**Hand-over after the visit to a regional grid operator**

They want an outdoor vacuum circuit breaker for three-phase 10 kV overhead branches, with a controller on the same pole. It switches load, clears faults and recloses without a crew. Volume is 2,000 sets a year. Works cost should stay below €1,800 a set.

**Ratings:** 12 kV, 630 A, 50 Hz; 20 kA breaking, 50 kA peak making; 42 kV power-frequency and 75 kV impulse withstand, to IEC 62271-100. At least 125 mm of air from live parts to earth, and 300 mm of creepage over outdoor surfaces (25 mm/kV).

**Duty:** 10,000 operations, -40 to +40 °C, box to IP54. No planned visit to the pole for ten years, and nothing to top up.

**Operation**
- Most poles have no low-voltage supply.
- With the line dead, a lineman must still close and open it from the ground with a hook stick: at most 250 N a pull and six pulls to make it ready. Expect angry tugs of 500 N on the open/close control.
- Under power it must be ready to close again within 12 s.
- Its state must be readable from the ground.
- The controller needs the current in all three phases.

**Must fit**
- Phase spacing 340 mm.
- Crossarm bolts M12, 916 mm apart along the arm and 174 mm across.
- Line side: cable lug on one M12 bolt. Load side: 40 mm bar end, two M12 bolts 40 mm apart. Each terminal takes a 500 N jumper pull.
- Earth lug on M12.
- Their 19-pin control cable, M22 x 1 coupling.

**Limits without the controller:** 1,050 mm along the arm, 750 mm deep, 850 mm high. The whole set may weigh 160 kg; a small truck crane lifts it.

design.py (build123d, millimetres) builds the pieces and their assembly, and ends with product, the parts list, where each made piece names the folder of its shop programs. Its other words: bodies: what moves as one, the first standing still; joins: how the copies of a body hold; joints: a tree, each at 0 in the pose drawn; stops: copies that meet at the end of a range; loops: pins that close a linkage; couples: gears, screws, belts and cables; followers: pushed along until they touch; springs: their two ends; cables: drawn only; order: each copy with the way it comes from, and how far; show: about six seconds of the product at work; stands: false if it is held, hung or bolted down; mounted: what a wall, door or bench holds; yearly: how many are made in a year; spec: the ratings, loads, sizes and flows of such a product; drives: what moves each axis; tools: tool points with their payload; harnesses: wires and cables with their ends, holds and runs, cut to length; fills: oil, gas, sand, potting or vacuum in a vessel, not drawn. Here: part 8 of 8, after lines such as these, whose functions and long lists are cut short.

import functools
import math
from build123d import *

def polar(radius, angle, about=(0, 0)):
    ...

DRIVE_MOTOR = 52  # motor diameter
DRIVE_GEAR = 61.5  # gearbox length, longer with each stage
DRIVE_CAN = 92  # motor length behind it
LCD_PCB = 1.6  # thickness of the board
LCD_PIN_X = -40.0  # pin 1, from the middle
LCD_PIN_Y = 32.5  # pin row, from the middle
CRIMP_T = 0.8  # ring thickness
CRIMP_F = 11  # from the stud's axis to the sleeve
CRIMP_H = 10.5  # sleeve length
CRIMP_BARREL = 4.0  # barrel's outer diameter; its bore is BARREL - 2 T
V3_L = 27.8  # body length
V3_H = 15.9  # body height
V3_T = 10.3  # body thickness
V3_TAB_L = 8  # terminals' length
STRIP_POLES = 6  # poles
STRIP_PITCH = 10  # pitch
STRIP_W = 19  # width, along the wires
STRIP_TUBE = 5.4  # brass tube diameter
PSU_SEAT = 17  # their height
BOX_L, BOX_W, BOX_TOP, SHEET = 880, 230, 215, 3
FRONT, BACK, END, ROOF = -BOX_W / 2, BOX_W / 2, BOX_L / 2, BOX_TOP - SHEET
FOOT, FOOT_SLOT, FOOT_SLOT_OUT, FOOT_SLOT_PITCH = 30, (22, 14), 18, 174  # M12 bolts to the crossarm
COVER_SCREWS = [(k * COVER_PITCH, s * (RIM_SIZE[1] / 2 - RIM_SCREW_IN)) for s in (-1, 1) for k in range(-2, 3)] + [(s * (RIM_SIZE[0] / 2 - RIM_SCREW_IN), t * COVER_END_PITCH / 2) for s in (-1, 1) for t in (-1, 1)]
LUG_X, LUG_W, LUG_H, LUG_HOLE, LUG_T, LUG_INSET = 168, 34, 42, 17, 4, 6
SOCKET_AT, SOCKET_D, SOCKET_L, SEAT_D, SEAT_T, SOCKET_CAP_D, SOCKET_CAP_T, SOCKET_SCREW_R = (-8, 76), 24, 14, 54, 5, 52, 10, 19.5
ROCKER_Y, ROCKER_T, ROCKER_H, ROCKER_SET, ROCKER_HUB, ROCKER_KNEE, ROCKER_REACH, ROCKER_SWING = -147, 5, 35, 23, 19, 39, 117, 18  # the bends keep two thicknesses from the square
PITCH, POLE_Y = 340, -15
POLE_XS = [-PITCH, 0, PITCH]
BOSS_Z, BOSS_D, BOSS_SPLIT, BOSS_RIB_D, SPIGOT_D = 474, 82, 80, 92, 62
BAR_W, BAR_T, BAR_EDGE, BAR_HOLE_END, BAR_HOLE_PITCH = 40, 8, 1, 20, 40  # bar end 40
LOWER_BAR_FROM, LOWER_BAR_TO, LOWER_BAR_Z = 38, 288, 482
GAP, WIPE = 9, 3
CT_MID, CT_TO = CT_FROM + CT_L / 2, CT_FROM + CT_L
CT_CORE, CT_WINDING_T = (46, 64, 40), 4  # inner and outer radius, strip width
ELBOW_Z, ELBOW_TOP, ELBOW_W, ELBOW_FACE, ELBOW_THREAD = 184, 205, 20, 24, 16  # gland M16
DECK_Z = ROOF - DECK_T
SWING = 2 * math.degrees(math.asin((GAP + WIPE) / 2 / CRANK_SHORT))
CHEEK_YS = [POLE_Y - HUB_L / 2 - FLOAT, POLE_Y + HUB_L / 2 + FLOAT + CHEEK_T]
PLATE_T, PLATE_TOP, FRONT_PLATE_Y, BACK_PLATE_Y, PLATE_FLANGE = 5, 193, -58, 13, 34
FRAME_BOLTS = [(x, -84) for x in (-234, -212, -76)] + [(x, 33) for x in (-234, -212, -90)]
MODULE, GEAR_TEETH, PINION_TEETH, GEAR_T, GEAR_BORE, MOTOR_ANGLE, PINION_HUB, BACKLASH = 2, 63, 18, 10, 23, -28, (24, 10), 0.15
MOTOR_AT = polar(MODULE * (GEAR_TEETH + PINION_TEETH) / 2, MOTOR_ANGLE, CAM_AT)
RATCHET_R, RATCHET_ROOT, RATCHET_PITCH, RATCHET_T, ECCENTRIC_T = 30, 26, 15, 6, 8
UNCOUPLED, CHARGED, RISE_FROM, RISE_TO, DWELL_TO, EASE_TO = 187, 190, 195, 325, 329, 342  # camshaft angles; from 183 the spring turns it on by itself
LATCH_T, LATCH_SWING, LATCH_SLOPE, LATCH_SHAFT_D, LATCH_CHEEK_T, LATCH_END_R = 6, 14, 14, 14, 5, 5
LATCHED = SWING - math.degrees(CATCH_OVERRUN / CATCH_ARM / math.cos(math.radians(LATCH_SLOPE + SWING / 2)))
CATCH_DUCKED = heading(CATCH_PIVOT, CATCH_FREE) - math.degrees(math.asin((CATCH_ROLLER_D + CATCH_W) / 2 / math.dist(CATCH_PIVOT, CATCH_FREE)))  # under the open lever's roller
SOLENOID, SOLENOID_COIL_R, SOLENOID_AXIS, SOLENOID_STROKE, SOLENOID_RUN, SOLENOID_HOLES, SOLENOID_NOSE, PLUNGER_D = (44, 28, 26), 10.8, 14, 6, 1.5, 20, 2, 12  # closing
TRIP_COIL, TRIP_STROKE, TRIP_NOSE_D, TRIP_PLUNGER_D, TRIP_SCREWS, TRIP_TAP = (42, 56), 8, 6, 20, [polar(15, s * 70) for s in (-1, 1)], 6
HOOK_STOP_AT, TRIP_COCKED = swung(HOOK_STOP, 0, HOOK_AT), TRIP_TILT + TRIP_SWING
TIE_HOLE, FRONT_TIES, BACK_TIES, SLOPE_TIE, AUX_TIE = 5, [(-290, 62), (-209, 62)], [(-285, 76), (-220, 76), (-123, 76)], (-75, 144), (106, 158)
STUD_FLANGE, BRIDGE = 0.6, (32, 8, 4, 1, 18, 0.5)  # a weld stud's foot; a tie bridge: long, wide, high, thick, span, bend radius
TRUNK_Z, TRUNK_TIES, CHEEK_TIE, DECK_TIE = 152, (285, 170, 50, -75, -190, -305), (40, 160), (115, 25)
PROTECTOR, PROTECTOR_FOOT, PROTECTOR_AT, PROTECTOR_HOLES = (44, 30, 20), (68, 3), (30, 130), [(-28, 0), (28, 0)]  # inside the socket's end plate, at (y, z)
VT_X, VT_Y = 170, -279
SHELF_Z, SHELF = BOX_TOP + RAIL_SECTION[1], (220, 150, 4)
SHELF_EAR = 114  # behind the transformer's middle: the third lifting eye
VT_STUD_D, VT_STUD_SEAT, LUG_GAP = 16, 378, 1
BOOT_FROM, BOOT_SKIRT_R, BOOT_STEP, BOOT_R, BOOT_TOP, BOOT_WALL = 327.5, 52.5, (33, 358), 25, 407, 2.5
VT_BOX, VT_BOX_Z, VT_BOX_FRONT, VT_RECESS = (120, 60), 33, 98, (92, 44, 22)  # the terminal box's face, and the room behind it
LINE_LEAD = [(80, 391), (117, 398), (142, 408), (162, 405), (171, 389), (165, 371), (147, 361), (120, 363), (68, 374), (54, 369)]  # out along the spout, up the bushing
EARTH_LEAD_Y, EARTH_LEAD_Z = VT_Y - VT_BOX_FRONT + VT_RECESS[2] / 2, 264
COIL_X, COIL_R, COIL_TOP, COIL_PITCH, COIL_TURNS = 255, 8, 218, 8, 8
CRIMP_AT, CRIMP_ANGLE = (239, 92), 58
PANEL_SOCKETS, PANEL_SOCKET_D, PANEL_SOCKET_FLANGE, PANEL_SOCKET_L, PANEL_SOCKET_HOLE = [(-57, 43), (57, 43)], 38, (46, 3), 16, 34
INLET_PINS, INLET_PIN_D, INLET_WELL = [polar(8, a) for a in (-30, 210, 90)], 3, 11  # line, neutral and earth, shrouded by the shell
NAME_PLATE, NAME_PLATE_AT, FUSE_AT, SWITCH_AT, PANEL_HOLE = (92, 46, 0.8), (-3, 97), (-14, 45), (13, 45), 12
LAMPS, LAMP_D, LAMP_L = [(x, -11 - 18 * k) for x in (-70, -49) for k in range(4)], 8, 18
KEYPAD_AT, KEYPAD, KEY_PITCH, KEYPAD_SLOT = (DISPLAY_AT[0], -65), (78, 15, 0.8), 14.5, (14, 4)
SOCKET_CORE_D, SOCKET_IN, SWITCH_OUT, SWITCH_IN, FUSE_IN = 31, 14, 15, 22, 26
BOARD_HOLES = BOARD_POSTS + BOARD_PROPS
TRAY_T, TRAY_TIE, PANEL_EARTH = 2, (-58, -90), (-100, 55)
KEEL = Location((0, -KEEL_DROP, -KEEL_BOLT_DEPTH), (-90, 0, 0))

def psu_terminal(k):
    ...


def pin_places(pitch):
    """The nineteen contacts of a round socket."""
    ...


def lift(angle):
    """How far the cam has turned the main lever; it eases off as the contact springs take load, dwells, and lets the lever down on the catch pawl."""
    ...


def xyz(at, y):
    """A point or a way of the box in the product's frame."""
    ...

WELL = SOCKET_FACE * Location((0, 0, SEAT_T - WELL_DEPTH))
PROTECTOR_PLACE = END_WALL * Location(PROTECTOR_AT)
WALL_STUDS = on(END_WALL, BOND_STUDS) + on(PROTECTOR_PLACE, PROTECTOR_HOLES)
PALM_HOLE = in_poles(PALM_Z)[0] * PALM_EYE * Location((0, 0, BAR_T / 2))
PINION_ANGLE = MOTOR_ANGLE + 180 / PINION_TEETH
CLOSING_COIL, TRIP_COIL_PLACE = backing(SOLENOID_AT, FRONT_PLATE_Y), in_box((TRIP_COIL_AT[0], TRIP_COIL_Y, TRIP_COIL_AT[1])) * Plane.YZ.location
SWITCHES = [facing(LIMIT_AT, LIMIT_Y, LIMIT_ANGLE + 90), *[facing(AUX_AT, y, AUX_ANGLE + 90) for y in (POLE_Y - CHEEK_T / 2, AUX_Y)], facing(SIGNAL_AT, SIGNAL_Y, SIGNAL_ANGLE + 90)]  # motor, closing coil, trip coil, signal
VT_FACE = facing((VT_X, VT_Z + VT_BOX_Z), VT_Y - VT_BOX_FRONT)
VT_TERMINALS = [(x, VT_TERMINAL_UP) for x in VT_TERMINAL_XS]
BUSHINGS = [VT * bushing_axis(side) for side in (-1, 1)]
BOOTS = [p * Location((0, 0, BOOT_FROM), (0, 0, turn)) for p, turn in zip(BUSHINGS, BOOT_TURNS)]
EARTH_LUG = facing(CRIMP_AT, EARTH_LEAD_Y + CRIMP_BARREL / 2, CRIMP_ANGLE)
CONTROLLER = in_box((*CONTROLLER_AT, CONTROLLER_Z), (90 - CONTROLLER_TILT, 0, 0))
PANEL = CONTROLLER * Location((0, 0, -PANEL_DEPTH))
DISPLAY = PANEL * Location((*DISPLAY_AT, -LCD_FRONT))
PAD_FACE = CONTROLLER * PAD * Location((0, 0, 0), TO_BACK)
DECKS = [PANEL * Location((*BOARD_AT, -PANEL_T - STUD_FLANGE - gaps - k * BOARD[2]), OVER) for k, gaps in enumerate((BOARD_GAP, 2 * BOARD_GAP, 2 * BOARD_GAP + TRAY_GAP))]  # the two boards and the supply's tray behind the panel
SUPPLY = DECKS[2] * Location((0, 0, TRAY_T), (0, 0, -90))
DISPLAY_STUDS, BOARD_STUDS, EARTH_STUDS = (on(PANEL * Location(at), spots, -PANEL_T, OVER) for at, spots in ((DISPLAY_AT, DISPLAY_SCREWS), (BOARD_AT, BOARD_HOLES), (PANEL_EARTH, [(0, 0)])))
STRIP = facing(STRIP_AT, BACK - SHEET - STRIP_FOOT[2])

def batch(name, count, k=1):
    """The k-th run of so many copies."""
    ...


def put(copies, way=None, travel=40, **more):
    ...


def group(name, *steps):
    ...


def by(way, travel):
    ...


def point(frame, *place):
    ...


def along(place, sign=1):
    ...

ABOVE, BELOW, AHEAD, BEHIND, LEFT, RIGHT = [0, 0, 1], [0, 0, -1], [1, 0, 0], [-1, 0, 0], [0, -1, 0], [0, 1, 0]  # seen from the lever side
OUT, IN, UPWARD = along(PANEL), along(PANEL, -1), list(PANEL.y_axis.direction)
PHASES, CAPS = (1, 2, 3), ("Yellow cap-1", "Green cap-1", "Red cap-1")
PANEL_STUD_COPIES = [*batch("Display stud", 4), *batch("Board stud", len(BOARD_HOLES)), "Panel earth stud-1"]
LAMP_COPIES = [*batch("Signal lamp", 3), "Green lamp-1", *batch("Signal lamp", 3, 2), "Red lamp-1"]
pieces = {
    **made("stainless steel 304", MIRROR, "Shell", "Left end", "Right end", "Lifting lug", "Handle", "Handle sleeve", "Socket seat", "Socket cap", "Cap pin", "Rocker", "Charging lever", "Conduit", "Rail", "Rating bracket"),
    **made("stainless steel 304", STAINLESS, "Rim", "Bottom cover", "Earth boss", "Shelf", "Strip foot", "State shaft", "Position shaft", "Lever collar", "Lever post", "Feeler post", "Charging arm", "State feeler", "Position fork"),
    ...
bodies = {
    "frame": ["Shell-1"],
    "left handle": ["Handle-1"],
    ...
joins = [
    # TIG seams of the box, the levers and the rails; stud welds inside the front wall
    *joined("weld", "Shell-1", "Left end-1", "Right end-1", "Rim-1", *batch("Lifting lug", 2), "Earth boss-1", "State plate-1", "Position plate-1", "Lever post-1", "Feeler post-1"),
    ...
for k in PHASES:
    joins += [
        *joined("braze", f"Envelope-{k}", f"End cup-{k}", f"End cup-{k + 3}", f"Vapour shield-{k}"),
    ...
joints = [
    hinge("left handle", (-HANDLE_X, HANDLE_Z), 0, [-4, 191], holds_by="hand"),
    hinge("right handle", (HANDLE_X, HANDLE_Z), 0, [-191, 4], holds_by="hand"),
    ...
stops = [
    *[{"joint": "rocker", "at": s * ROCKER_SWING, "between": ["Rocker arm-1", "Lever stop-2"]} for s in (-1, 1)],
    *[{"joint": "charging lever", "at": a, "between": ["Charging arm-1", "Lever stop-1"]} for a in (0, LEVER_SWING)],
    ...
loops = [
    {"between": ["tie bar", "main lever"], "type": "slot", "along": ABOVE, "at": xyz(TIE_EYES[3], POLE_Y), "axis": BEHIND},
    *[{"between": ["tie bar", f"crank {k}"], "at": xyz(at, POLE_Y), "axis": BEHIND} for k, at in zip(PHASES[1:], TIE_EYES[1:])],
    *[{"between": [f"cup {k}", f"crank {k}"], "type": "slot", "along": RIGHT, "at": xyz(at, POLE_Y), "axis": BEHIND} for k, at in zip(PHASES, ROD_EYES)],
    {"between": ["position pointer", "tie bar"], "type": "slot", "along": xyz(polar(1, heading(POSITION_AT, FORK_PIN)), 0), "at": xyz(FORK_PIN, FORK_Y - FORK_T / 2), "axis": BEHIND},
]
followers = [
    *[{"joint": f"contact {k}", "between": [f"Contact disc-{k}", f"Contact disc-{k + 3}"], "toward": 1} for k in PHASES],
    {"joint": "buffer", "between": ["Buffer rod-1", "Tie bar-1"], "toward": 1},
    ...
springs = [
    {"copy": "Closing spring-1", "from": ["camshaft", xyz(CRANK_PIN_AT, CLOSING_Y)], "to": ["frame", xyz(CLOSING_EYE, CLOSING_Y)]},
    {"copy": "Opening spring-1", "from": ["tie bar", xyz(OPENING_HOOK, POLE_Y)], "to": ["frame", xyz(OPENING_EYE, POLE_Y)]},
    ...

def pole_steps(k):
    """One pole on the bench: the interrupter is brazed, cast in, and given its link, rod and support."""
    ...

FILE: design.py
def outfit_steps(k):
    """The current transformer, the upper terminal and the cap of one pole."""
    one = lambda name: f"{name}-{k}"
    return [
        group(f"conduit {k}", put(one("Conduit elbow")), put(one("Conduit"), ABOVE), put(one("Elbow seal"), AHEAD)),
        group(f"current transformer {k}", put(one("CT core")), put(one("CT winding"), in_place="wound"), put(one("CT body"), in_place="poured"), put(one("Stalk"), BELOW), put(f"@conduit {k}", BELOW)),
        put(f"@current transformer {k}", BEHIND, 210),
        put(one("Elbow nut"), path=[by(AHEAD, 15), by(RIGHT, 20), by(BELOW, 210)]),
        put(one("CT retainer"), BEHIND, 130),
        put(batch("Retainer screw", 2, k), BEHIND),
        put(one("Upper terminal"), ABOVE),
        put(one("Terminal washer"), ABOVE),
        put(one("Terminal lock washer"), ABOVE),
        put(one("Terminal bolt"), ABOVE),
        put(CAPS[k - 1], ABOVE, 70),
    ]


def crank_steps(k):
    (near, far), (front_bush, back_bush) = batch("Crank plate", 2, k), batch("Crank bush", 2, k)
    return [group(f"bell crank {k}", put(f"Crank hub-{k}"), put(near, AHEAD), put(far, BEHIND), put(front_bush, AHEAD), put(back_bush, BEHIND)),
            put(f"@bell crank {k}", BELOW, 60), put(f"Pivot pin-{k}", AHEAD, 50), put(f"Pivot circlip-{k}", BEHIND, 10)]


def through_wall(name, travel):
    """Up through the open bottom, then out through its flange."""
    return put(name, path=[by(BEHIND, travel), by(BELOW, 220)])


order = [
    put("Shell-1"),
    put(["Strip foot-1", *batch("Tie bridge", len(TRUNK_TIES))], path=[by(AHEAD, 60), by(BELOW, 220)]),
    group("doubler", put("Wall doubler-1"), put(batch("Lever stop", 2), BEHIND)),
    *[through_wall(name, 30) for name in ("@doubler", "Flange seat-1")],
    put("Rim-1", BELOW),
    put("Left end-1", LEFT),
    put("Right end-1", RIGHT),
    put(batch("Lifting lug", 2), ABOVE),
    put(["Earth boss-1", "State plate-1", "Position plate-1", "Rating bracket-1"], AHEAD),
    put(["Lever post-1", "Feeler post-1"], BEHIND),
    put("Socket seat-1", LEFT),
    put(batch("Wall stud", 4), RIGHT),
    *[step for k, side in ((1, LEFT), (2, RIGHT)) for step in (group(f"handle {k}", put(f"Handle-{k}"), put(f"Handle sleeve-{2 * k - 1}", AHEAD), put(f"Handle sleeve-{2 * k}", BEHIND)), put(f"@handle {k}", side))],
    group("rails", put("Shelf-1"), put(batch("Rail", 2), BELOW), put(batch("Rail spacer", 4), BEHIND, 220)),
    put("@rails", ABOVE),
    put(batch("Rail washer", 4), ABOVE),
    put(batch("Rail lock washer", 4), ABOVE),
    put(batch("Rail bolt", 4), ABOVE, 55),
    *[put([f"Rail seal ring-{k}", f"Rail seal lip-{k}"], BELOW) for k in range(1, 5)],
    put(batch("Rail nut", 4), BELOW),
    *[step for k in range(1, 5) for step in (group(f"flange {k}", put(f"Shaft flange-{k}"), put(f"Flange seal-{k}", BEHIND)), put(f"@flange {k}", AHEAD))],
    put(batch("Flange screw", 12), AHEAD),
    group("socket", put("Box socket-1"), put("Socket seal-1", RIGHT)),
    put("@socket", LEFT),
    put("Socket nut-1", RIGHT),
    group("rocker shaft", put("Rocker shaft-1"), put("Rocker arm-1", BEHIND), put(["Stop pin-1", "Rocker post-1"], BEHIND), put("Shaft seal-1", AHEAD, 60)),
    through_wall("@rocker shaft", 58),

    group("deck", put("Deck-1"), put([*batch("Cheek", 6), "Hanger-1", "Switch bracket-1", "Spring lug-1", "Deck tie bridge-2"], BELOW), put("Deck tie bridge-1", BEHIND), put(batch("Frame dowel", 2), BELOW), put(batch("Cup guide", 3), ABOVE), *[step for k in PHASES for step in crank_steps(k)],
          group("tension bolt", put("Tension bolt-1"), put("Tension nut-1", LEFT, 60)), put("@tension bolt", RIGHT, 50), put("Tension nut-2", LEFT),
          put(["Buffer body-1", "Buffer rod-1"], LEFT), put("Buffer nut-1", path=[by(RIGHT, 37), by(BELOW, 60)]), put("Stop collar-1", LEFT), put("Eye bolt-1", LEFT), put("Eye nut-1", RIGHT, 20),
          put(["Microswitch-2", "Switch plunger-2"], AHEAD), put(["Microswitch-3", "Switch plunger-3"], BEHIND), put(batch("Switch screw", 2, 2), BEHIND), put(batch("Switch nut", 2), AHEAD)),
    put("@deck", BELOW, 220),
    *[put(copies, path=[by(AHEAD, 40), by(RIGHT, 15), by(BELOW, 130)]) for copies in (["Terminal strip-1", "Strip tubes-1", "Strip clamps-1"], batch("Strip screw", 2))],
    put("CT protector-1", RIGHT),
    *[put(batch(name, 2, 2), RIGHT) for name in ("Wall stud washer", "Wall stud nut")],
    *[step for k in PHASES for step in pole_steps(k)],
    *[step for k in PHASES for step in outfit_steps(k)],

    group("charging shaft", put("Charging shaft-1"), put("Charging arm-1", BEHIND), put("Arm boss-1", BEHIND), put("Short post-1", BEHIND), put("Pawl-1", BEHIND), put("Arm pin-1", BEHIND), put("Pawl spring-1", BEHIND), put("Shaft seal-3", AHEAD, 80)),
    through_wall("@charging shaft", 80),
    group("state shaft", put("State shaft-1"), put("State feeler-1", BEHIND), put("Shaft seal-2", AHEAD)),
    through_wall("@state shaft", 40),
    group("position shaft", put("Position shaft-1"), put("Position fork-1", BEHIND), put("Shaft seal-4", AHEAD)),
    through_wall("@position shaft", 50),
    put(batch("Shaft circlip", 4), AHEAD, 70),
    put(["Lever spring-1", "Return spring-4"], BEHIND),

    group("camshaft", put("Camshaft-1"), put("Cam-1", BEHIND, 70), put("Cam circlip-2", BEHIND, 60),
          group("latch arm", put("Latch arm-1"), put("Latch roller-1", AHEAD), put("Pawl pin-3", AHEAD)), put("@latch arm", AHEAD, 80), put("Cam circlip-1", AHEAD, 70),
          put("Thrust washer-1", AHEAD, 60), put("Thrust washer-2", BEHIND, 60)),
    group("trip latch", put("Latch shaft-1"), *[put(name, BEHIND) for name in ("Latch cheek-1", "Trip latch-1", "Latch cheek-2")], put("Pawl pin-5", AHEAD),
          *[put(name, xyz(polar(1, 90 + CATCH_DUCKED - lean), 0)) for name, lean in (("Catch spring-1", 0), ("Catch pawl-1", 5))], put("Pawl pin-4", AHEAD)),
    group("trip shaft", put("Trip shaft-1"), put("Cross pin-1", xyz(polar(1, TRIP_COCKED), 0))),
    group("cam roller", put("Cam roller-1"), put("Roller bearing-1", AHEAD)),
    group("shafts", put("Main shaft-1"), put("Main lever-1", AHEAD, 60), put("Main lever-2", BEHIND), put("@cam roller", RIGHT), put("Catch roller-1", ABOVE), put(["Link pin-8", "Roller pin-1"], BEHIND),
          put(["Link circlip-8", "Link circlip-9"], AHEAD), put("@camshaft", ABOVE, 120), put("@trip latch", LEFT, 90), put("@trip shaft", BELOW)),
    group("spindle", put("Rocker spindle-1"), put("Rocker fingers-1", BEHIND)),
    group("back plate", put("Back plate-1"), put("Plate boss-1", BEHIND), put(["Main bush-2", "Bearing boss-2", "Latch bush-2", "Trip bush-2", "Short post-3"], BEHIND), put("Camshaft bearing-2", BEHIND), put(["Short post-4", "Long post-1", "Stop pin-3"], AHEAD),
          put(batch("Switch spacer", 2, 2), AHEAD), put(["Microswitch-4", "Switch plunger-4"], AHEAD), put(batch("Switch screw", 2, 3), AHEAD),
          put(batch("Switch washer", 2, 2), BEHIND, 8), put(batch("Switch nut", 2, 3), BEHIND, 8)),
    group("gear", put("Gear-1"), put(["Gear bush-1", "Short post-2"], AHEAD), put("Pawl-2", AHEAD), put("Pawl pin-1", AHEAD), put("Pawl spring-2", AHEAD)),
    group("sheave", put("Spring sheave-1"), put("Sheave bush-1", BEHIND)),
    group("mechanism", put("Front plate-1"), put([*batch("Latch stud", 2), *batch("Pillar", 3)], BEHIND), put("Coil bracket-1", LEFT), put(["Main bush-1", "Bearing boss-1", "Latch bush-1", "Trip bush-1"], AHEAD), put(["Spindle bush-1", "Stop pin-2", *batch("Middle post", 3)], BEHIND),
          put("Camshaft bearing-1", AHEAD), put(["Gearbox-1", "Motor-1", "Motor shaft-1"], BEHIND), put(batch("Motor screw", 4), AHEAD),
          put(["Solenoid-1", "Plunger-1"], BEHIND), put(batch("Solenoid screw", 2), AHEAD), put(["Trip solenoid-1", "Trip plunger-1"], LEFT, 70), put(batch("Trip screw", 2), RIGHT, 20),
          put(["Closing latch-1", "Closing interlock-1"], BEHIND), put(batch("Stud circlip", 2), BEHIND), put("@spindle", BEHIND, 60), put("Spindle circlip-1", AHEAD), put("Spindle arm-1", AHEAD), put("Spindle circlip-2", AHEAD),
          put([*batch("Return spring", 2), "Return spring-5"], BEHIND),
          put("@shafts", BEHIND, 220), put("@back plate", BEHIND, 130), put(batch("Pillar washer", 3), BEHIND), put(batch("Back pillar screw", 3), BEHIND),
          put("Return spring-3", LEFT, 20), put("Holding spring-1", LEFT),
          put("Pawl-3", BEHIND), put("Pawl pin-2", BEHIND), put("Pawl spring-3", BEHIND), put("Ratchet-2", BEHIND), put("Spring crank-1", BEHIND), put("End circlip-2", BEHIND),
          put("@sheave", BEHIND), put("Sheave circlip-1", BEHIND),
          put(batch("Switch spacer", 2), BEHIND), put(["Microswitch-1", "Switch plunger-1"], BEHIND), put(batch("Switch screw", 2), BEHIND), put(batch("Switch washer", 2), AHEAD, 6), put(batch("Switch nut", 2, 2), AHEAD, 6),
          put("@gear", AHEAD), put("Pinion-1", AHEAD), put("Pinion screw-1", xyz(polar(1, PINION_ANGLE), 0)),
          *[put(name, AHEAD) for name in ("Pawl lifter-1", "Drive wheel-1", "Eccentric-1", "Ratchet-1", "End circlip-1")]),
    put("@mechanism", BELOW, 220),

    put(batch("Frame lock washer", len(FRAME_BOLTS)), BELOW, 200),
    put(batch("Frame screw", len(FRAME_BOLTS)), BELOW, 200),
    put("Holding spring-2", BEHIND, 15),
    put("Closing spring-1", BELOW, 200),
    put("Tie bar-1", BELOW, 120),
    put(batch("Fork pin", 2), BEHIND),
    put([f"Link pin-{n}" for n in range(4, 8)], BEHIND),
    put([f"Link circlip-{n}" for n in range(4, 8)], AHEAD, 4),
    put("Opening spring-1", AHEAD),
    *[put(batch(name, 2), path=[by(RIGHT, 22), by(BELOW, 120)]) for name in ("Wall stud washer", "Wall stud nut")],

    group("rocker", put("Rocker-1"), put(batch("Pull ring", 2), AHEAD), put("Lever collar-1", BEHIND)),
    group("charging lever", put("Charging lever-1"), put("Pull ring-3", AHEAD), put("Lever collar-2", BEHIND)),
    put(["State pointer-1", "Position pointer-1", "Rating plate-1", "Earth tag-1"], AHEAD),
    *[put([f"Rating rivet-{k}", f"Rivet mandrel-{k}"], AHEAD) for k in range(1, 5)],
    put([*batch("Pointer washer", 2), "Earth washer-1"], AHEAD),
    put([*batch("Pointer screw", 2), "Earth lock washer-1"], AHEAD),
    put("Earth bolt-1", AHEAD),
    put("@charging lever", AHEAD),
    put("@rocker", AHEAD),
    put(batch("Lever washer", 2), AHEAD),
    put(batch("Lever nut", 2), AHEAD),
    group("socket cap", put("Socket cap-1"), put("Cap pin-1", LEFT)),
    put("@socket cap", LEFT),
    put(batch("Cap screw", 3), LEFT),
    put("Cover gasket-1", BELOW),
    put(batch("Cover stop ring", len(COVER_SCREWS)), BELOW),
    group("bottom cover", put("Bottom cover-1"), put("Breather-1", BELOW), put("Breather nut-1", ABOVE)),
    put("@bottom cover", BELOW),
    put(batch("Cover screw", len(COVER_SCREWS)), BELOW),

    group("voltage transformer", put("VT core-1"), put("Core foot-1", BELOW), put("Core pad-1", in_place="poured"), *[put(f"VT {name}-1", in_place="wound") for name in ("former", "secondary", "barrier", "primary")],
          put(batch("VT insert", 4), BELOW), put(batch("VT stud", 2), ABOVE),
          put([*batch("VT terminal", 3), *batch("VT cover insert", 4)], AHEAD), put("VT body-1", in_place="poured"),
          *[put(f"{name}-{k}", along(place), 90) for k, place in enumerate(BUSHINGS, 1) for name in ("VT lock washer", "VT nut", "VT cap")],
          put(batch("Grommet", 2), BELOW), put("Lead grommet-1", path=[by(LEFT, 8), by(AHEAD, 40)]), put("VT fuse-1", AHEAD), put(batch("VT terminal washer", 3), AHEAD), put(batch("VT terminal screw", 3), AHEAD),
          put("VT gasket-1", AHEAD), put(batch("VT stop ring", 4), AHEAD), put("VT cover-1", AHEAD), put(batch("VT cover screw", 4), AHEAD)),
    put("@voltage transformer", ABOVE, 60),
    put([*batch("Shelf lock washer", 4), "Core lock washer-1"], BELOW),
    put([*batch("VT bolt", 4), "Core bolt-1"], BELOW),
    put(["Earth lug-1", "Earth lug sleeve-1"], AHEAD),

    group("supply", put("Supply tray-1"), put("Supply-1", IN), put(batch("Supply screw", 4), OUT)),
    group("panel", put("Panel-1"), put(PANEL_STUD_COPIES, IN),
          put(["Inlet socket-1", "Inlet core-1"], OUT), put(["Panel socket-1", "Socket core-1"], OUT), put(batch("Socket screw", 8), OUT), put(["Mode switch-1", "Mode lever-1"], OUT),
          put(["Fuse holder-1", "Name plate-1", "Display window-1", "Keypad-1", "Dust cap-1", *LAMP_COPIES], OUT), put([*batch("Panel nut", 2), *batch("Lamp nut", 8), *batch("Display spacer", 4)], IN),
          put(["Display board-1", "Display bezel-1", "Display screen-1", "Display chips-1"], IN), put(batch("Display nut", 4), IN), put(batch("Board standoff", len(BOARD_HOLES)), IN),
          put("Processor board-1", IN), put(batch("Board spacer", len(BOARD_HOLES)), IN), put("Relay board-1", IN), put([*batch("Board screw", 2), *batch("Tray spacer", 4)], IN), put("@supply", IN), put(batch("Tray screw", 4), IN),
          put("Panel earth washer-1", IN), put("Panel earth nut-1", IN)),
    group("controller", put(["Keel insert-1", *batch("Bell insert", 5)]), put("Bell-1", IN), *[put(copy, along(CONTROLLER * KEEL, -1)) for copy in ("Keel washer-1", "Keel bolt-1")], put("Controller bracket-1", along(PAD_FACE, -1)),
          put(batch("Bracket bolt", 4), along(PAD_FACE, -1)), put(batch("Bracket washer", 4), along(PAD_FACE), 9), put(batch("Bracket nut", 4), along(PAD_FACE), 9),
          put("Panel gasket-1", OUT, 80), put(batch("Panel stop ring", 5), OUT, 80), put("@panel", OUT, 240), *[put(batch(name, 5), OUT, 90) for name in ("Panel washer", "Panel lock washer", "Panel screw")]),
    put("@controller", RIGHT, 200),
]


def switch_tab(k, tab):
    """A wire soldered to the common, the break or the make tab of a microswitch."""
    place, side = SWITCHES[k - 1], {"break": 4.5, "make": -1.5}.get(tab)
    at, out = ((V3_L / 2 + V3_TAB_L, side), place.x_axis.direction) if side else ((-9, -V3_H / 2 - V3_TAB_L), -place.y_axis.direction)
    return {"on": f"Microswitch-{k}", "by": "solder", "at": point(place, *at, V3_T / 2), "out": list(out)}


def breakout(x, y, z, way=RIGHT):
    return {"at": xyz((x, z), y), "along": way}


def tie(copy, *place):
    return {"tie": copy, **breakout(*place)}


def on_panel(x, y, z):
    return point(PANEL, x, y, z)


def plug(board, ref, **more):
    return {"board": f"{board} board-1", "ref": ref, **more}


def row(copy, how, out, pins, **more):
    """An end whose wires land at places of their own."""
    return {"on": copy, "by": how, "at": [sum(v) / len(pins) for v in zip(*pins.values())], "out": out, "pins": {str(pin): at for pin, at in pins.items()}, **more}


def socket_pins(frame, pitch, z, numbers):
    return {n: point(frame, *pin_places(pitch)[n - 1], z) for n in numbers}


def supply_terminals(**places):
    return row("Supply-1", "fork M3.5", UPWARD, {name: point(SUPPLY, *psu_terminal(k), PSU_SEAT) for name, k in places.items()}, row=IN)


def strip_poles(side, numbers):
    """Ferrules in the upper (1) or the lower (-1) mouths of the terminal strip."""
    return row("Strip tubes-1", "ferrule", by(ABOVE, side), {n: point(STRIP, (n - (STRIP_POLES + 1) / 2) * STRIP_PITCH, side * (STRIP_W / 2 - 2), 1.2 + STRIP_TUBE / 2) for n in numbers})


def ct_harness(k, first, *way):
    """Down the stalk, through the elbow and along the back wall to the terminal strip; first is the length as far as the first tie."""
    x, poles, side = POLE_XS[k - 1], (2 * k - 1, 2 * k), (-1) ** k
    conduit = [xyz((x + u, ELBOW_Z + z), y) for u, y, z in ((0, CT_MID, 100), (0, CT_MID, 14), (0, CT_MID - 3, 3), (0, BACK - 2, 0), (0, BACK - 14, 0), (-10, BACK - 24, -4))]
    return {"name": f"CT {'ABC'[k - 1]}", "after": f"Elbow nut-{k}",
            "ends": {"ct": {"on": f"CT winding-{k}", "by": "lead", "at": xyz((x, BOSS_Z - CT_CORE[1] - CT_WINDING_T), CT_MID), "out": BELOW, "row": RIGHT, "pitch": 3.2}, "strip": strip_poles(1, poles)},
            "holds": {f"t{n}": tie(f"Tie bridge-{n}", at + 5 * side, BACK - SHEET - BRIDGE[2] - 3.5, TRUNK_Z + 3.2 * side, LEFT) for n, at in enumerate(TRUNK_TIES, 1) if f"t{n}" in way},
            "runs": [["ct", first, *conduit, *way, "strip"]],
            "wires": [[CT_WIRES[n - 1][0], f"ct.{lead}", f"strip.{n}", f"1.5 mm2 {CT_WIRES[n - 1][1]}", 5] for lead, n in enumerate(poles, 1)]}


def lamp_harness(name, ref, numbers):
    y = sum(LAMPS[n][1] for n in numbers) / len(numbers)
    leads = {f"lamp{n + 1}": {"on": LAMP_COPIES[n], "by": "lead", "at": on_panel(*LAMPS[n], -LAMP_L), "out": IN, "row": UPWARD, "pitch": 3.2} for n in numbers}
    return {"name": name, "after": "Processor board-1", "ends": {"plug": plug("Processor", ref), **leads}, "holds": {"b": {"at": on_panel(-88, y, -31), "along": LEFT}},
            "runs": [["b", 21, "plug"], *[[lead, LAMPS[n][0] + 98, "b"] for lead, n in zip(leads, numbers)]],
            "wires": [[net, f"plug.{2 * k + pin}", f"{lead}.{pin}", f"AWG26 {colour}", 0.015] for k, lead in enumerate(leads) for pin, net, colour in ((1, "HOLD", "red"), (2, lead.upper(), "black"))]}


def line_lead(k):
    """It is taped inside the cap's spout, and its free end is parked there."""
    boot, bushing = BOOTS[k - 1], BUSHINGS[k - 1]
    way = [point(boot, -out, 0, up - BOOT_FROM) for out, up in LINE_LEAD]
    return {"name": f"VT line lead {k}", "after": f"VT nut-{k}",
            "ends": {"stud": {"on": f"VT stud-{k}", "by": "ring M10", "at": point(bushing, 0, 0, VT_STUD_SEAT), "out": by(boot.x_axis.direction, -1), "row": along(bushing)},
                     "line": {"on": f"VT cap-{k}", "by": "ferrule", "at": way[-1], "out": [a - b for a, b in zip(*way[-2:])]}},
            "holds": {"spout": {"by": "tape", "on": f"VT cap-{k}", "at": way[0], "along": [b - a for a, b in zip(*way[:2])]}},
            "runs": [["stud", 69, "spout", 226, *way[1:-1], "line"]],
            "cables": [{"kind": "1x2.5 red silicone sheathed cable 15 kV", "d": 6.5, "from": "stud", "to": "line", "cores": [[f"L{k}", "1", "1", "red", 0.05]]}]}


# Supplies: the voltage transformer gives 220 V, 500 VA through its own 4 A fuse to the controller's three-pin inlet; its supply gives 24 V, 4.5 A to the relay board, which feeds the box socket from the nineteen-pin one.
# Loads: the charging motor (24 V, 2.5 A) through the motor switch; the closing and the trip solenoid (24 V, 5 A for 0.1 s, from the board's capacitors), each through its auxiliary switch.
# The two cables from the controller to the transformer and to the box are cut and laid on site, and are left out
# The three 600 / 5 A current transformers reach the relay board's shunts over the terminal strip and pins 7 to 12.
# Their star point is earthed once, on a stud in the box; the protector shorts any of them that is opened further on, as when a plug is pulled at the controller.
# The signal switch gives a voltage-free changeover contact for closed and open on pins 16 to 18; pin 19 earths the cable's screen.
motor_tags = {pin: xyz((MOTOR_AT[0] + s * 0.33 * DRIVE_MOTOR, MOTOR_AT[1] - 0.045 * DRIVE_MOTOR), FRONT_PLATE_Y + DRIVE_GEAR + DRIVE_CAN + 4) for pin, s in (("1", -1), ("2", 1))}
CT_WIRES = [wire for phase, colour in zip("ABC", ("yellow", "green", "red")) for wire in ((f"CT_{phase}", colour), ("CT_N", "grey"))]
CONTROL_WIRES = [("RUN", "red", 2.5), ("GND", "blue", 2.5), ("CHARGED", "white", 0.1), ("CLOSE", "brown", 5), ("TRIP", "black", 5), ("GND", "blue", 5)]
DISPLAY_PINS = {1: "GND", 2: "+5V", 4: "LCD_CS", 5: "LCD_DATA", 6: "LCD_CLOCK", 15: "GND", 17: "LCD_RESET", 19: "LCD_LIGHT", 20: "GND"}
earth_coil = [xyz((COIL_X + u, COIL_TOP - k * COIL_PITCH / 8), EARTH_LEAD_Y + v) for k in range(8 * COIL_TURNS + 6) for u, v in [polar(COIL_R, 90 + 45 * k)]]
harnesses = [
    {"name": "Mechanism", "after": "Opening spring-1",
     "ends": {"socket": row("Box socket-1", "solder", RIGHT, socket_pins(WELL, 4, -SOCKET_L, [*range(1, 13), *range(16, 20)])), "strip": strip_poles(-1, range(1, 7)),
              "motor": {"on": "Motor-1", "by": "solder", "at": [(a + b) / 2 for a, b in zip(*motor_tags.values())], "out": BELOW, "pins": motor_tags},
              "trip": {"on": "Trip solenoid-1", "by": "lead", "at": point(TRIP_COIL_PLACE, 0, -TRIP_COIL[0] / 2, -10), "out": BELOW, "row": RIGHT},
              "close": {"on": "Solenoid-1", "by": "lead", "at": point(CLOSING_COIL, 13, SOLENOID_COIL_R, SOLENOID_AXIS), "out": BELOW, "row": BEHIND},
              "protector": {"on": "CT protector-1", "by": "lead", "at": point(PROTECTOR_PLACE, 0, -PROTECTOR[1] / 2, PROTECTOR[2] / 2), "out": BELOW, "row": BEHIND, "pitch": 4},
              **{name: {"on": f"Wall stud-{k + 1}", "by": "ring M4", "at": point(WALL_STUDS[k], 0, 0, STUD_FLANGE), "out": BELOW, "row": RIGHT} for k, name in enumerate(("star", "earth"))},
              "signal_c": switch_tab(4, "common"), "signal_b": switch_tab(4, "break"), "signal_m": switch_tab(4, "make"),
              "limit_c": switch_tab(1, "common"), "limit_b": switch_tab(1, "break"), "limit_m": switch_tab(1, "make"),
              "close_c": switch_tab(2, "common"), "close_m": switch_tab(2, "make"), "trip_c": switch_tab(3, "common"), "trip_b": switch_tab(3, "break")},
     "holds": {"b1": breakout(-385, 0, SOCKET_AT[1]), "b2": breakout(-352, -42, 64), "b3": breakout(-190, 18, 65), "b4": breakout(-155, 18, 66), "b5": breakout(-90, 18, 62), "b6": breakout(82, POLE_Y, 136, BELOW),
               "b7": breakout(-385, 45, 58, BEHIND),
               **{name: tie("Front plate-1", x, FRONT_PLATE_Y - PLATE_T / 2, z - 9.5) for name, (x, z) in zip(("t1", "t9"), FRONT_TIES)},
               **{f"t{k}": tie("Back plate-1", x, BACK_PLATE_Y - PLATE_T / 2, z - 10.5) for k, (x, z) in enumerate(BACK_TIES, 2)},
               "t5": tie("Switch bracket-1", AUX_TIE[0], POLE_Y, AUX_TIE[1] - 9.5, LEFT), "t6": tie("Deck tie bridge-1", CHEEK_TIE[0], CHEEK_YS[1] + BRIDGE[2] + 4, CHEEK_TIE[1]),
               "t7": tie("Back plate-1", SLOPE_TIE[0] + 6, BACK_PLATE_Y - PLATE_T / 2, SLOPE_TIE[1] - 9, xyz(polar(1, 34), 0)), "t8": tie("Deck tie bridge-2", *DECK_TIE, DECK_Z - BRIDGE[2] - 4)},
     "runs": [["socket", 44, "b1", 60, "b2", 70, "t1", 86, "t9", 66, xyz((-191, 61), -56), xyz((-195, 79), -53), "close"],
              ["b1", 107, xyz((-320, 63), 12), "t2", 69, "t3", 33, "b3", 38, "b4", 35, "t4", 36, "b5"],
              {"via": ["b5", 90, xyz((-86, 102), 16), "t7", 116, xyz((-10, 157), 16), "t6", 92, "t8", 115, xyz((146, 172), 5), "t5"], "cover": "spiral"}, ["t5", 30, "b6"],
              ["b1", 51, "b7", 75, "strip"], ["b7", 80, "protector"], ["b7", 70, "star"], ["b1", 80, "earth"], ["b2", 38, "trip"],
              ["b1", 46, "signal_c"], ["b1", 54, "signal_b"], ["b1", 47, "signal_m"],
              ["b3", 43, "limit_c"], ["b4", 53, "limit_b"], ["b4", 47, "limit_m"], ["b5", 120, xyz((-58, 62), 80), "motor"],
              ["b6", 66, xyz((88, 104), POLE_Y + 15), "trip_c"], ["b6", 43, "trip_b"], ["b6", 66, xyz((88, 104), POLE_Y - 15), "close_c"], ["b6", 38, "close_m"]],
     "wires": [[net, a, b, f"0.75 mm2 {colour}", amps] for net, a, b, colour, amps in (
         ("RUN", "socket.1", "limit_c.1", "red", 2.5), ("MOTOR", "limit_b.1", "motor.1", "red", 2.5), ("GND", "motor.2", "socket.2", "blue", 2.5), ("CHARGED", "limit_m.1", "socket.3", "white", 0.1),
         ("CLOSE", "socket.4", "close_c.1", "brown", 5), ("CLOSE COIL", "close_m.1", "close.1", "brown", 5), ("TRIP", "socket.5", "trip_c.1", "black", 5), ("TRIP COIL", "trip_b.1", "trip.1", "black", 5),
         ("GND", "close.2", "trip.2", "blue", 5), ("GND", "trip.2", "socket.6", "blue", 5),
         ("SIGNAL", "socket.16", "signal_c.1", "violet", 1), ("SIGNAL CLOSED", "signal_m.1", "socket.17", "orange", 1), ("SIGNAL OPEN", "signal_b.1", "socket.18", "pink", 1))]
     + [[net, f"strip.{k}", f"socket.{k + 6}", f"1.5 mm2 {colour}", 5] for k, (net, colour) in enumerate(CT_WIRES, 1)]
     + [[net, f"strip.{k}", f"protector.{(k + 1) // 2}" if k % 2 else "star.1", f"1 mm2 {colour}"] for k, (net, colour) in enumerate(CT_WIRES, 1)]
     + [["CT_N", "protector.4", "star.1", "1 mm2 grey"], ["PE", "earth.1", "socket.19", "1.5 mm2 green-yellow"]]},
    ct_harness(1, 370, xyz((-400, 165), 94)),
    ct_harness(2, 345, "t4", 120, "t5", 120, "t6", 105),
    ct_harness(3, 335, "t1", 120, "t2", 125, "t3", 130, "t4", 120, "t5", 120, "t6", 80),
    {"name": "Mains", "after": "Tray screw-4",
     "ends": {"socket": row("Inlet core-1", "solder", IN, {k: point(PANEL * Location(PANEL_SOCKETS[0]), *at, -SOCKET_IN) for k, at in enumerate(INLET_PINS, 1)}, keyed="three male pins"), "supply": supply_terminals(L=0, N=1, PE=2),
              "fuse": row("Fuse holder-1", "solder", IN, {k: on_panel(FUSE_AT[0] + x, FUSE_AT[1], -FUSE_IN) for k, x in ((1, -3.5), (2, 3.5))}),
              "earth": {"on": "Panel earth stud-1", "by": "ring M4", "at": point(EARTH_STUDS[0], 0, 0, STUD_FLANGE), "out": UPWARD, "row": IN}},
     "holds": {"b": {"at": on_panel(TRAY_TIE[0] - 20, 67, -75), "along": IN}, "t": {"tie": "Supply tray-1", "at": point(DECKS[2], TRAY_TIE[0], TRAY_TIE[1] - 9, TRAY_T / 2), "along": RIGHT}},
     "runs": [["socket", 75, "b", 80, "t", 52, "supply"], ["fuse", 95, "b"], ["earth", 85, "b"]],
     "wires": [["L", "socket.1", "fuse.1", "0.75 mm2 brown", 1], ["L FUSED", "fuse.2", "supply.L", "0.75 mm2 brown", 1], ["N", "socket.2", "supply.N", "0.75 mm2 blue", 1],
               ["PE", "socket.3", "earth.1", "0.75 mm2 green-yellow"], ["PE", "earth.1", "supply.PE", "0.75 mm2 green-yellow"]]},
    {"name": "24 V", "after": "Tray screw-4", "ends": {"supply": supply_terminals(minus=4, plus=5), "board": plug("Relay", "J1")},
     "runs": [["supply", 112, "board"]], "wires": [["+24V", "supply.plus", "board.2", "1.5 mm2 red", 4.5], ["GND", "supply.minus", "board.1", "1.5 mm2 blue", 4.5]]},
    {"name": "Breaker socket", "after": "Relay board-1",
     "ends": {"socket": row("Socket core-1", "solder", IN, socket_pins(PANEL * Location(PANEL_SOCKETS[1]), 6, -SOCKET_IN, range(1, 16)), keyed="nineteen female contacts"),
              "control": plug("Relay", "J2"), "currents": plug("Relay", "J3"), "remote": plug("Processor", "J7")},
     "holds": {"b": {"at": on_panel(PANEL_SOCKETS[1][0], 56, -52), "along": IN}},
     "runs": [["socket", 41, "b", 95, "control"], ["b", 57, "currents"], {"via": ["b", 32, "remote"], "cover": "twisted"}],
     "wires": [*[[net, f"socket.{k}", f"control.{k}", f"0.75 mm2 {colour}", amps] for k, (net, colour, amps) in enumerate(CONTROL_WIRES, 1)],
               *[[net, f"socket.{k + 6}", f"currents.{k}", f"1.5 mm2 {colour}", 5] for k, (net, colour) in enumerate(CT_WIRES, 1)],
               *[[net, f"socket.{k + 12}", f"remote.{k}", f"AWG26 {colour}", 0.05] for k, (net, colour) in enumerate((("RS485_A", "white"), ("RS485_B", "violet"), ("GND", "black")), 1)]]},
    {"name": "Board ribbon", "after": "Relay board-1", "ends": {"processor": plug("Processor", "J1", exit=RIGHT, after="Processor board-1"), "relay": plug("Relay", "J4", exit=RIGHT)},
     "runs": [["processor", 55, "relay"]], "cables": [{"kind": "ribbon 16-way", "from": "processor", "to": "relay", "amps": 0.3}]},
    lamp_harness("Upper lamps", "J2", (0, 1, 4, 5)),
    lamp_harness("Lower lamps", "J3", (2, 3, 6, 7)),
    {"name": "Display", "after": "Processor board-1",
     "ends": {"display": row("Display board-1", "solder", IN, {pin: point(DISPLAY, LCD_PIN_X + 2.54 * (pin - 1), LCD_PIN_Y, -LCD_PCB) for pin in DISPLAY_PINS}, after="Display nut-4"), "plug": plug("Processor", "J4")},
     "runs": [["display", 60, on_panel(24, 30, -30), "plug"]],
     "wires": [[net, f"display.{pin}", f"plug.{k}", "AWG26 " + {"GND": "black", "+5V": "red"}.get(net, "white"), 0.06] for k, (pin, net) in enumerate(DISPLAY_PINS.items(), 1)]},
    {"name": "Keypad", "after": "Processor board-1", "ends": {"keys": {"on": "Keypad-1", "by": "lead", "at": on_panel(*KEYPAD_AT, 0), "out": IN, "row": RIGHT}, "plug": plug("Processor", "J5")},
     "runs": [["keys", 65, on_panel(KEYPAD_AT[0], -90, -28), "plug"]], "cables": [{"kind": "FFC 6-way 1.0 pitch", "from": "keys", "to": "plug", "amps": 0.01}]},
    {"name": "Mode switch", "after": "Processor board-1",
     "ends": {"switch": row("Mode switch-1", "solder", IN, {k: on_panel(SWITCH_AT[0] + x, SWITCH_AT[1], -SWITCH_IN) for k, x in ((1, -3), (2, 3))}), "plug": plug("Processor", "J6")},
     "runs": [["switch", 40, "plug"]], "wires": [["REMOTE", "switch.1", "plug.1", "AWG26 white", 0.01], ["GND", "switch.2", "plug.2", "AWG26 black", 0.01]]},
    line_lead(1),
    line_lead(2),
    # The earth lead hangs coiled until the breaker is on its pole.
    {"name": "VT earth lead", "after": "VT terminal screw-3",
     "ends": {"n": {"on": "VT terminal-3", "by": "ring M6", "at": point(VT_FACE, *VT_TERMINALS[2], -VT_RECESS[2]), "out": BELOW, "row": AHEAD},
              "earth": {"on": "Earth lug-1", "by": "lead", "at": point(EARTH_LUG, CRIMP_F + CRIMP_H, 0, CRIMP_BARREL / 2), "out": xyz(polar(1, CRIMP_ANGLE), 0)}},
     "runs": [{"via": ["n", 575, *[xyz(p, EARTH_LEAD_Y) for p in ((218, EARTH_LEAD_Z), (238, EARTH_LEAD_Z - 2), (254, 249), (269, 242), (277, 232), (271, 222))], *earth_coil,
                       *[xyz(p, EARTH_LEAD_Y) for p in ((270, 139), (259, 126))], "earth"], "dressed": True}],
     "wires": [["PE", "n.1", "earth.1", "1.5 mm2 green-yellow"]]},
]


def charge(turns, start):
    """The gear's pawl comes round to the camshaft's tooth at start, drives it over dead centre, is lifted out, and coasts on."""
    return [
        {"move": {"gear": 360 * turns + start, "camshaft": 0}, "seconds": 0.3, "steady": True},
        {"move": {"gear": 360 * turns + UNCOUPLED}, "seconds": 0.6, "steady": True},
        {"move": {"gear": 360 * turns + COASTED, "camshaft": CHARGED - COASTED}, "seconds": 0.15, "steady": True},
    ]


def close_and_open(closer, opener):
    """From charged: the latch lets go, the spring throws the cam round, the contacts close and the lever settles on the pawl; then the trip shaft is turned, they open, and the trip latch resets."""
    let_go = lambda move: dict.fromkeys(move, 0)
    return [
        {"move": closer, "seconds": 0.3},
        *[{"move": {"camshaft": angle - COASTED, "main lever": min(lift(angle) + 0.6, SWING)}, "seconds": 0.05, "steady": True} for angle in range(RISE_FROM, RISE_TO, 20)],
        *[{"move": {"camshaft": angle - COASTED, "main lever": lever}, "seconds": 0.05, "steady": True} for angle, lever in ((DWELL_TO + 3, SWING), (EASE_TO, LATCHED), (360, LATCHED))],
        {"move": let_go(closer), "seconds": 0.4},
        {"move": opener, "seconds": 0.3},
        {"move": {"trip latch": LATCH_SWING}, "seconds": 0.1},
        {"move": {"main lever": 0}, "seconds": 0.25},
        {"move": {"trip latch": 0}, "seconds": 0.1},
        {"move": let_go(opener), "seconds": 0.25},
    ]


HAND_STROKE, COASTED = 3 * RATCHET_PITCH, CHARGED + 25
show = [
    {"move": {"charging lever": HAND_STROKE, "camshaft": HAND_STROKE}, "seconds": 0.6},
    {"move": {"charging lever": 0}, "seconds": 0.4},
    *charge(0, HAND_STROKE),
    *close_and_open({"rocker": ROCKER_SWING}, {"rocker": -ROCKER_SWING}),
    *charge(1, 0),
    *close_and_open({"closing plunger": SOLENOID_STROKE}, {"trip plunger": TRIP_STROKE}),
]

product = {
    "name": "Outdoor 12 kV vacuum circuit breaker with voltage transformer and controller",
    "yearly": 2000,
    "pieces": pieces,
    "bodies": bodies,
    "joins": joins,
    "joints": joints,
    "stops": stops,
    "loops": loops,
    "couples": [{"follows": "motor", "drive": "gear", "ratio": -GEAR_TEETH / PINION_TEETH, "between": ["Pinion-1", "Gear-1"]}],
    "followers": followers,
    "springs": springs,
    "drives": [
        {"joint": "gear", "by": ["Gearbox-1", "Motor shaft-1"], "rated": 33, "peak": 60, "speed": 51, "brake": False},
        {"joint": "trip plunger", "by": ["Trip solenoid-1", "Trip plunger-1"], "rated": 100, "peak": 100, "speed": 600, "brake": False},
        {"joint": "closing plunger", "by": ["Solenoid-1", "Plunger-1"], "rated": 35, "peak": 55, "speed": 600, "brake": False},
    ],
    "harnesses": harnesses,
    "cables": [{"d": CRIMP_BARREL - 2 * CRIMP_T, "finish": "copper",
                "through": [["frame", point(EARTH_LUG, x, 0, CRIMP_BARREL / 2), xyz(polar(1, CRIMP_ANGLE), 0)] for x in (CRIMP_F - 1, CRIMP_F + CRIMP_H)]}],
    "order": order,
    "show": show,
    "fills": [{"in": f"Envelope-{k}", "of": "vacuum", "litres": 0.5} for k in PHASES],
    "stands": False,
    "mounted": ["Left end-1", "Right end-1"],
    "spec": {
        "grams": 128000,  # an estimate, with both kinds of transformer and the controller
        "volts": 12000, "amps": 630, "hz": 50, "ka": 20, "bil_kv": 75, "watts_lost": 72, "cooling": "AN", "ip": "IP54",
        "mates": [["Lower terminal-1", "bar end 40"], ["Upper terminal-1", "lug M12", point(PALM_HOLE, 0, 0, 0), along(PALM_HOLE)], ["Earth boss-1", "M12"], ["Earth lug-1", "lug M6"], ["Box socket-1", "M22x1"],
                  ["Shell-1", "gland hole M16", xyz((0, ELBOW_Z), BACK), BEHIND], ["Left end-1", f"holes {FOOT_SLOT_PITCH}"]],
        "swap": {"pull": ABOVE, "grip": "Lifting lug-1", "live": False, "tools": True},
        "loads": [{"on": "Upper terminal-1", "newtons": 500, "way": AHEAD}, {"on": "Lifting lug-1", "newtons": 1500, "way": ABOVE},  # the line's pull; the breaker slung by one lug
                  {"on": "Shelf-1", "newtons": 500, "way": ABOVE, "at": xyz((VT_X, SHELF_Z + LUG_H), VT_Y + SHELF_EAR)}, {"joint": "charging lever", "newtons": 250},  # the sling's third leg; a hook stick
                  {"on": "Lower terminal-1", "newtons": 500, "way": BELOW, "at": xyz((POLE_XS[0], LOWER_BAR_Z), POLE_Y + LOWER_BAR_TO - BAR_HOLE_END)}, {"joint": "rocker", "newtons": 500}],  # a jumper's pull; a tug against the stop
        "work": [{"drive": "main lever", "by": "spring", "out": "cup 2", "travel": GAP + WIPE}],
    },
}
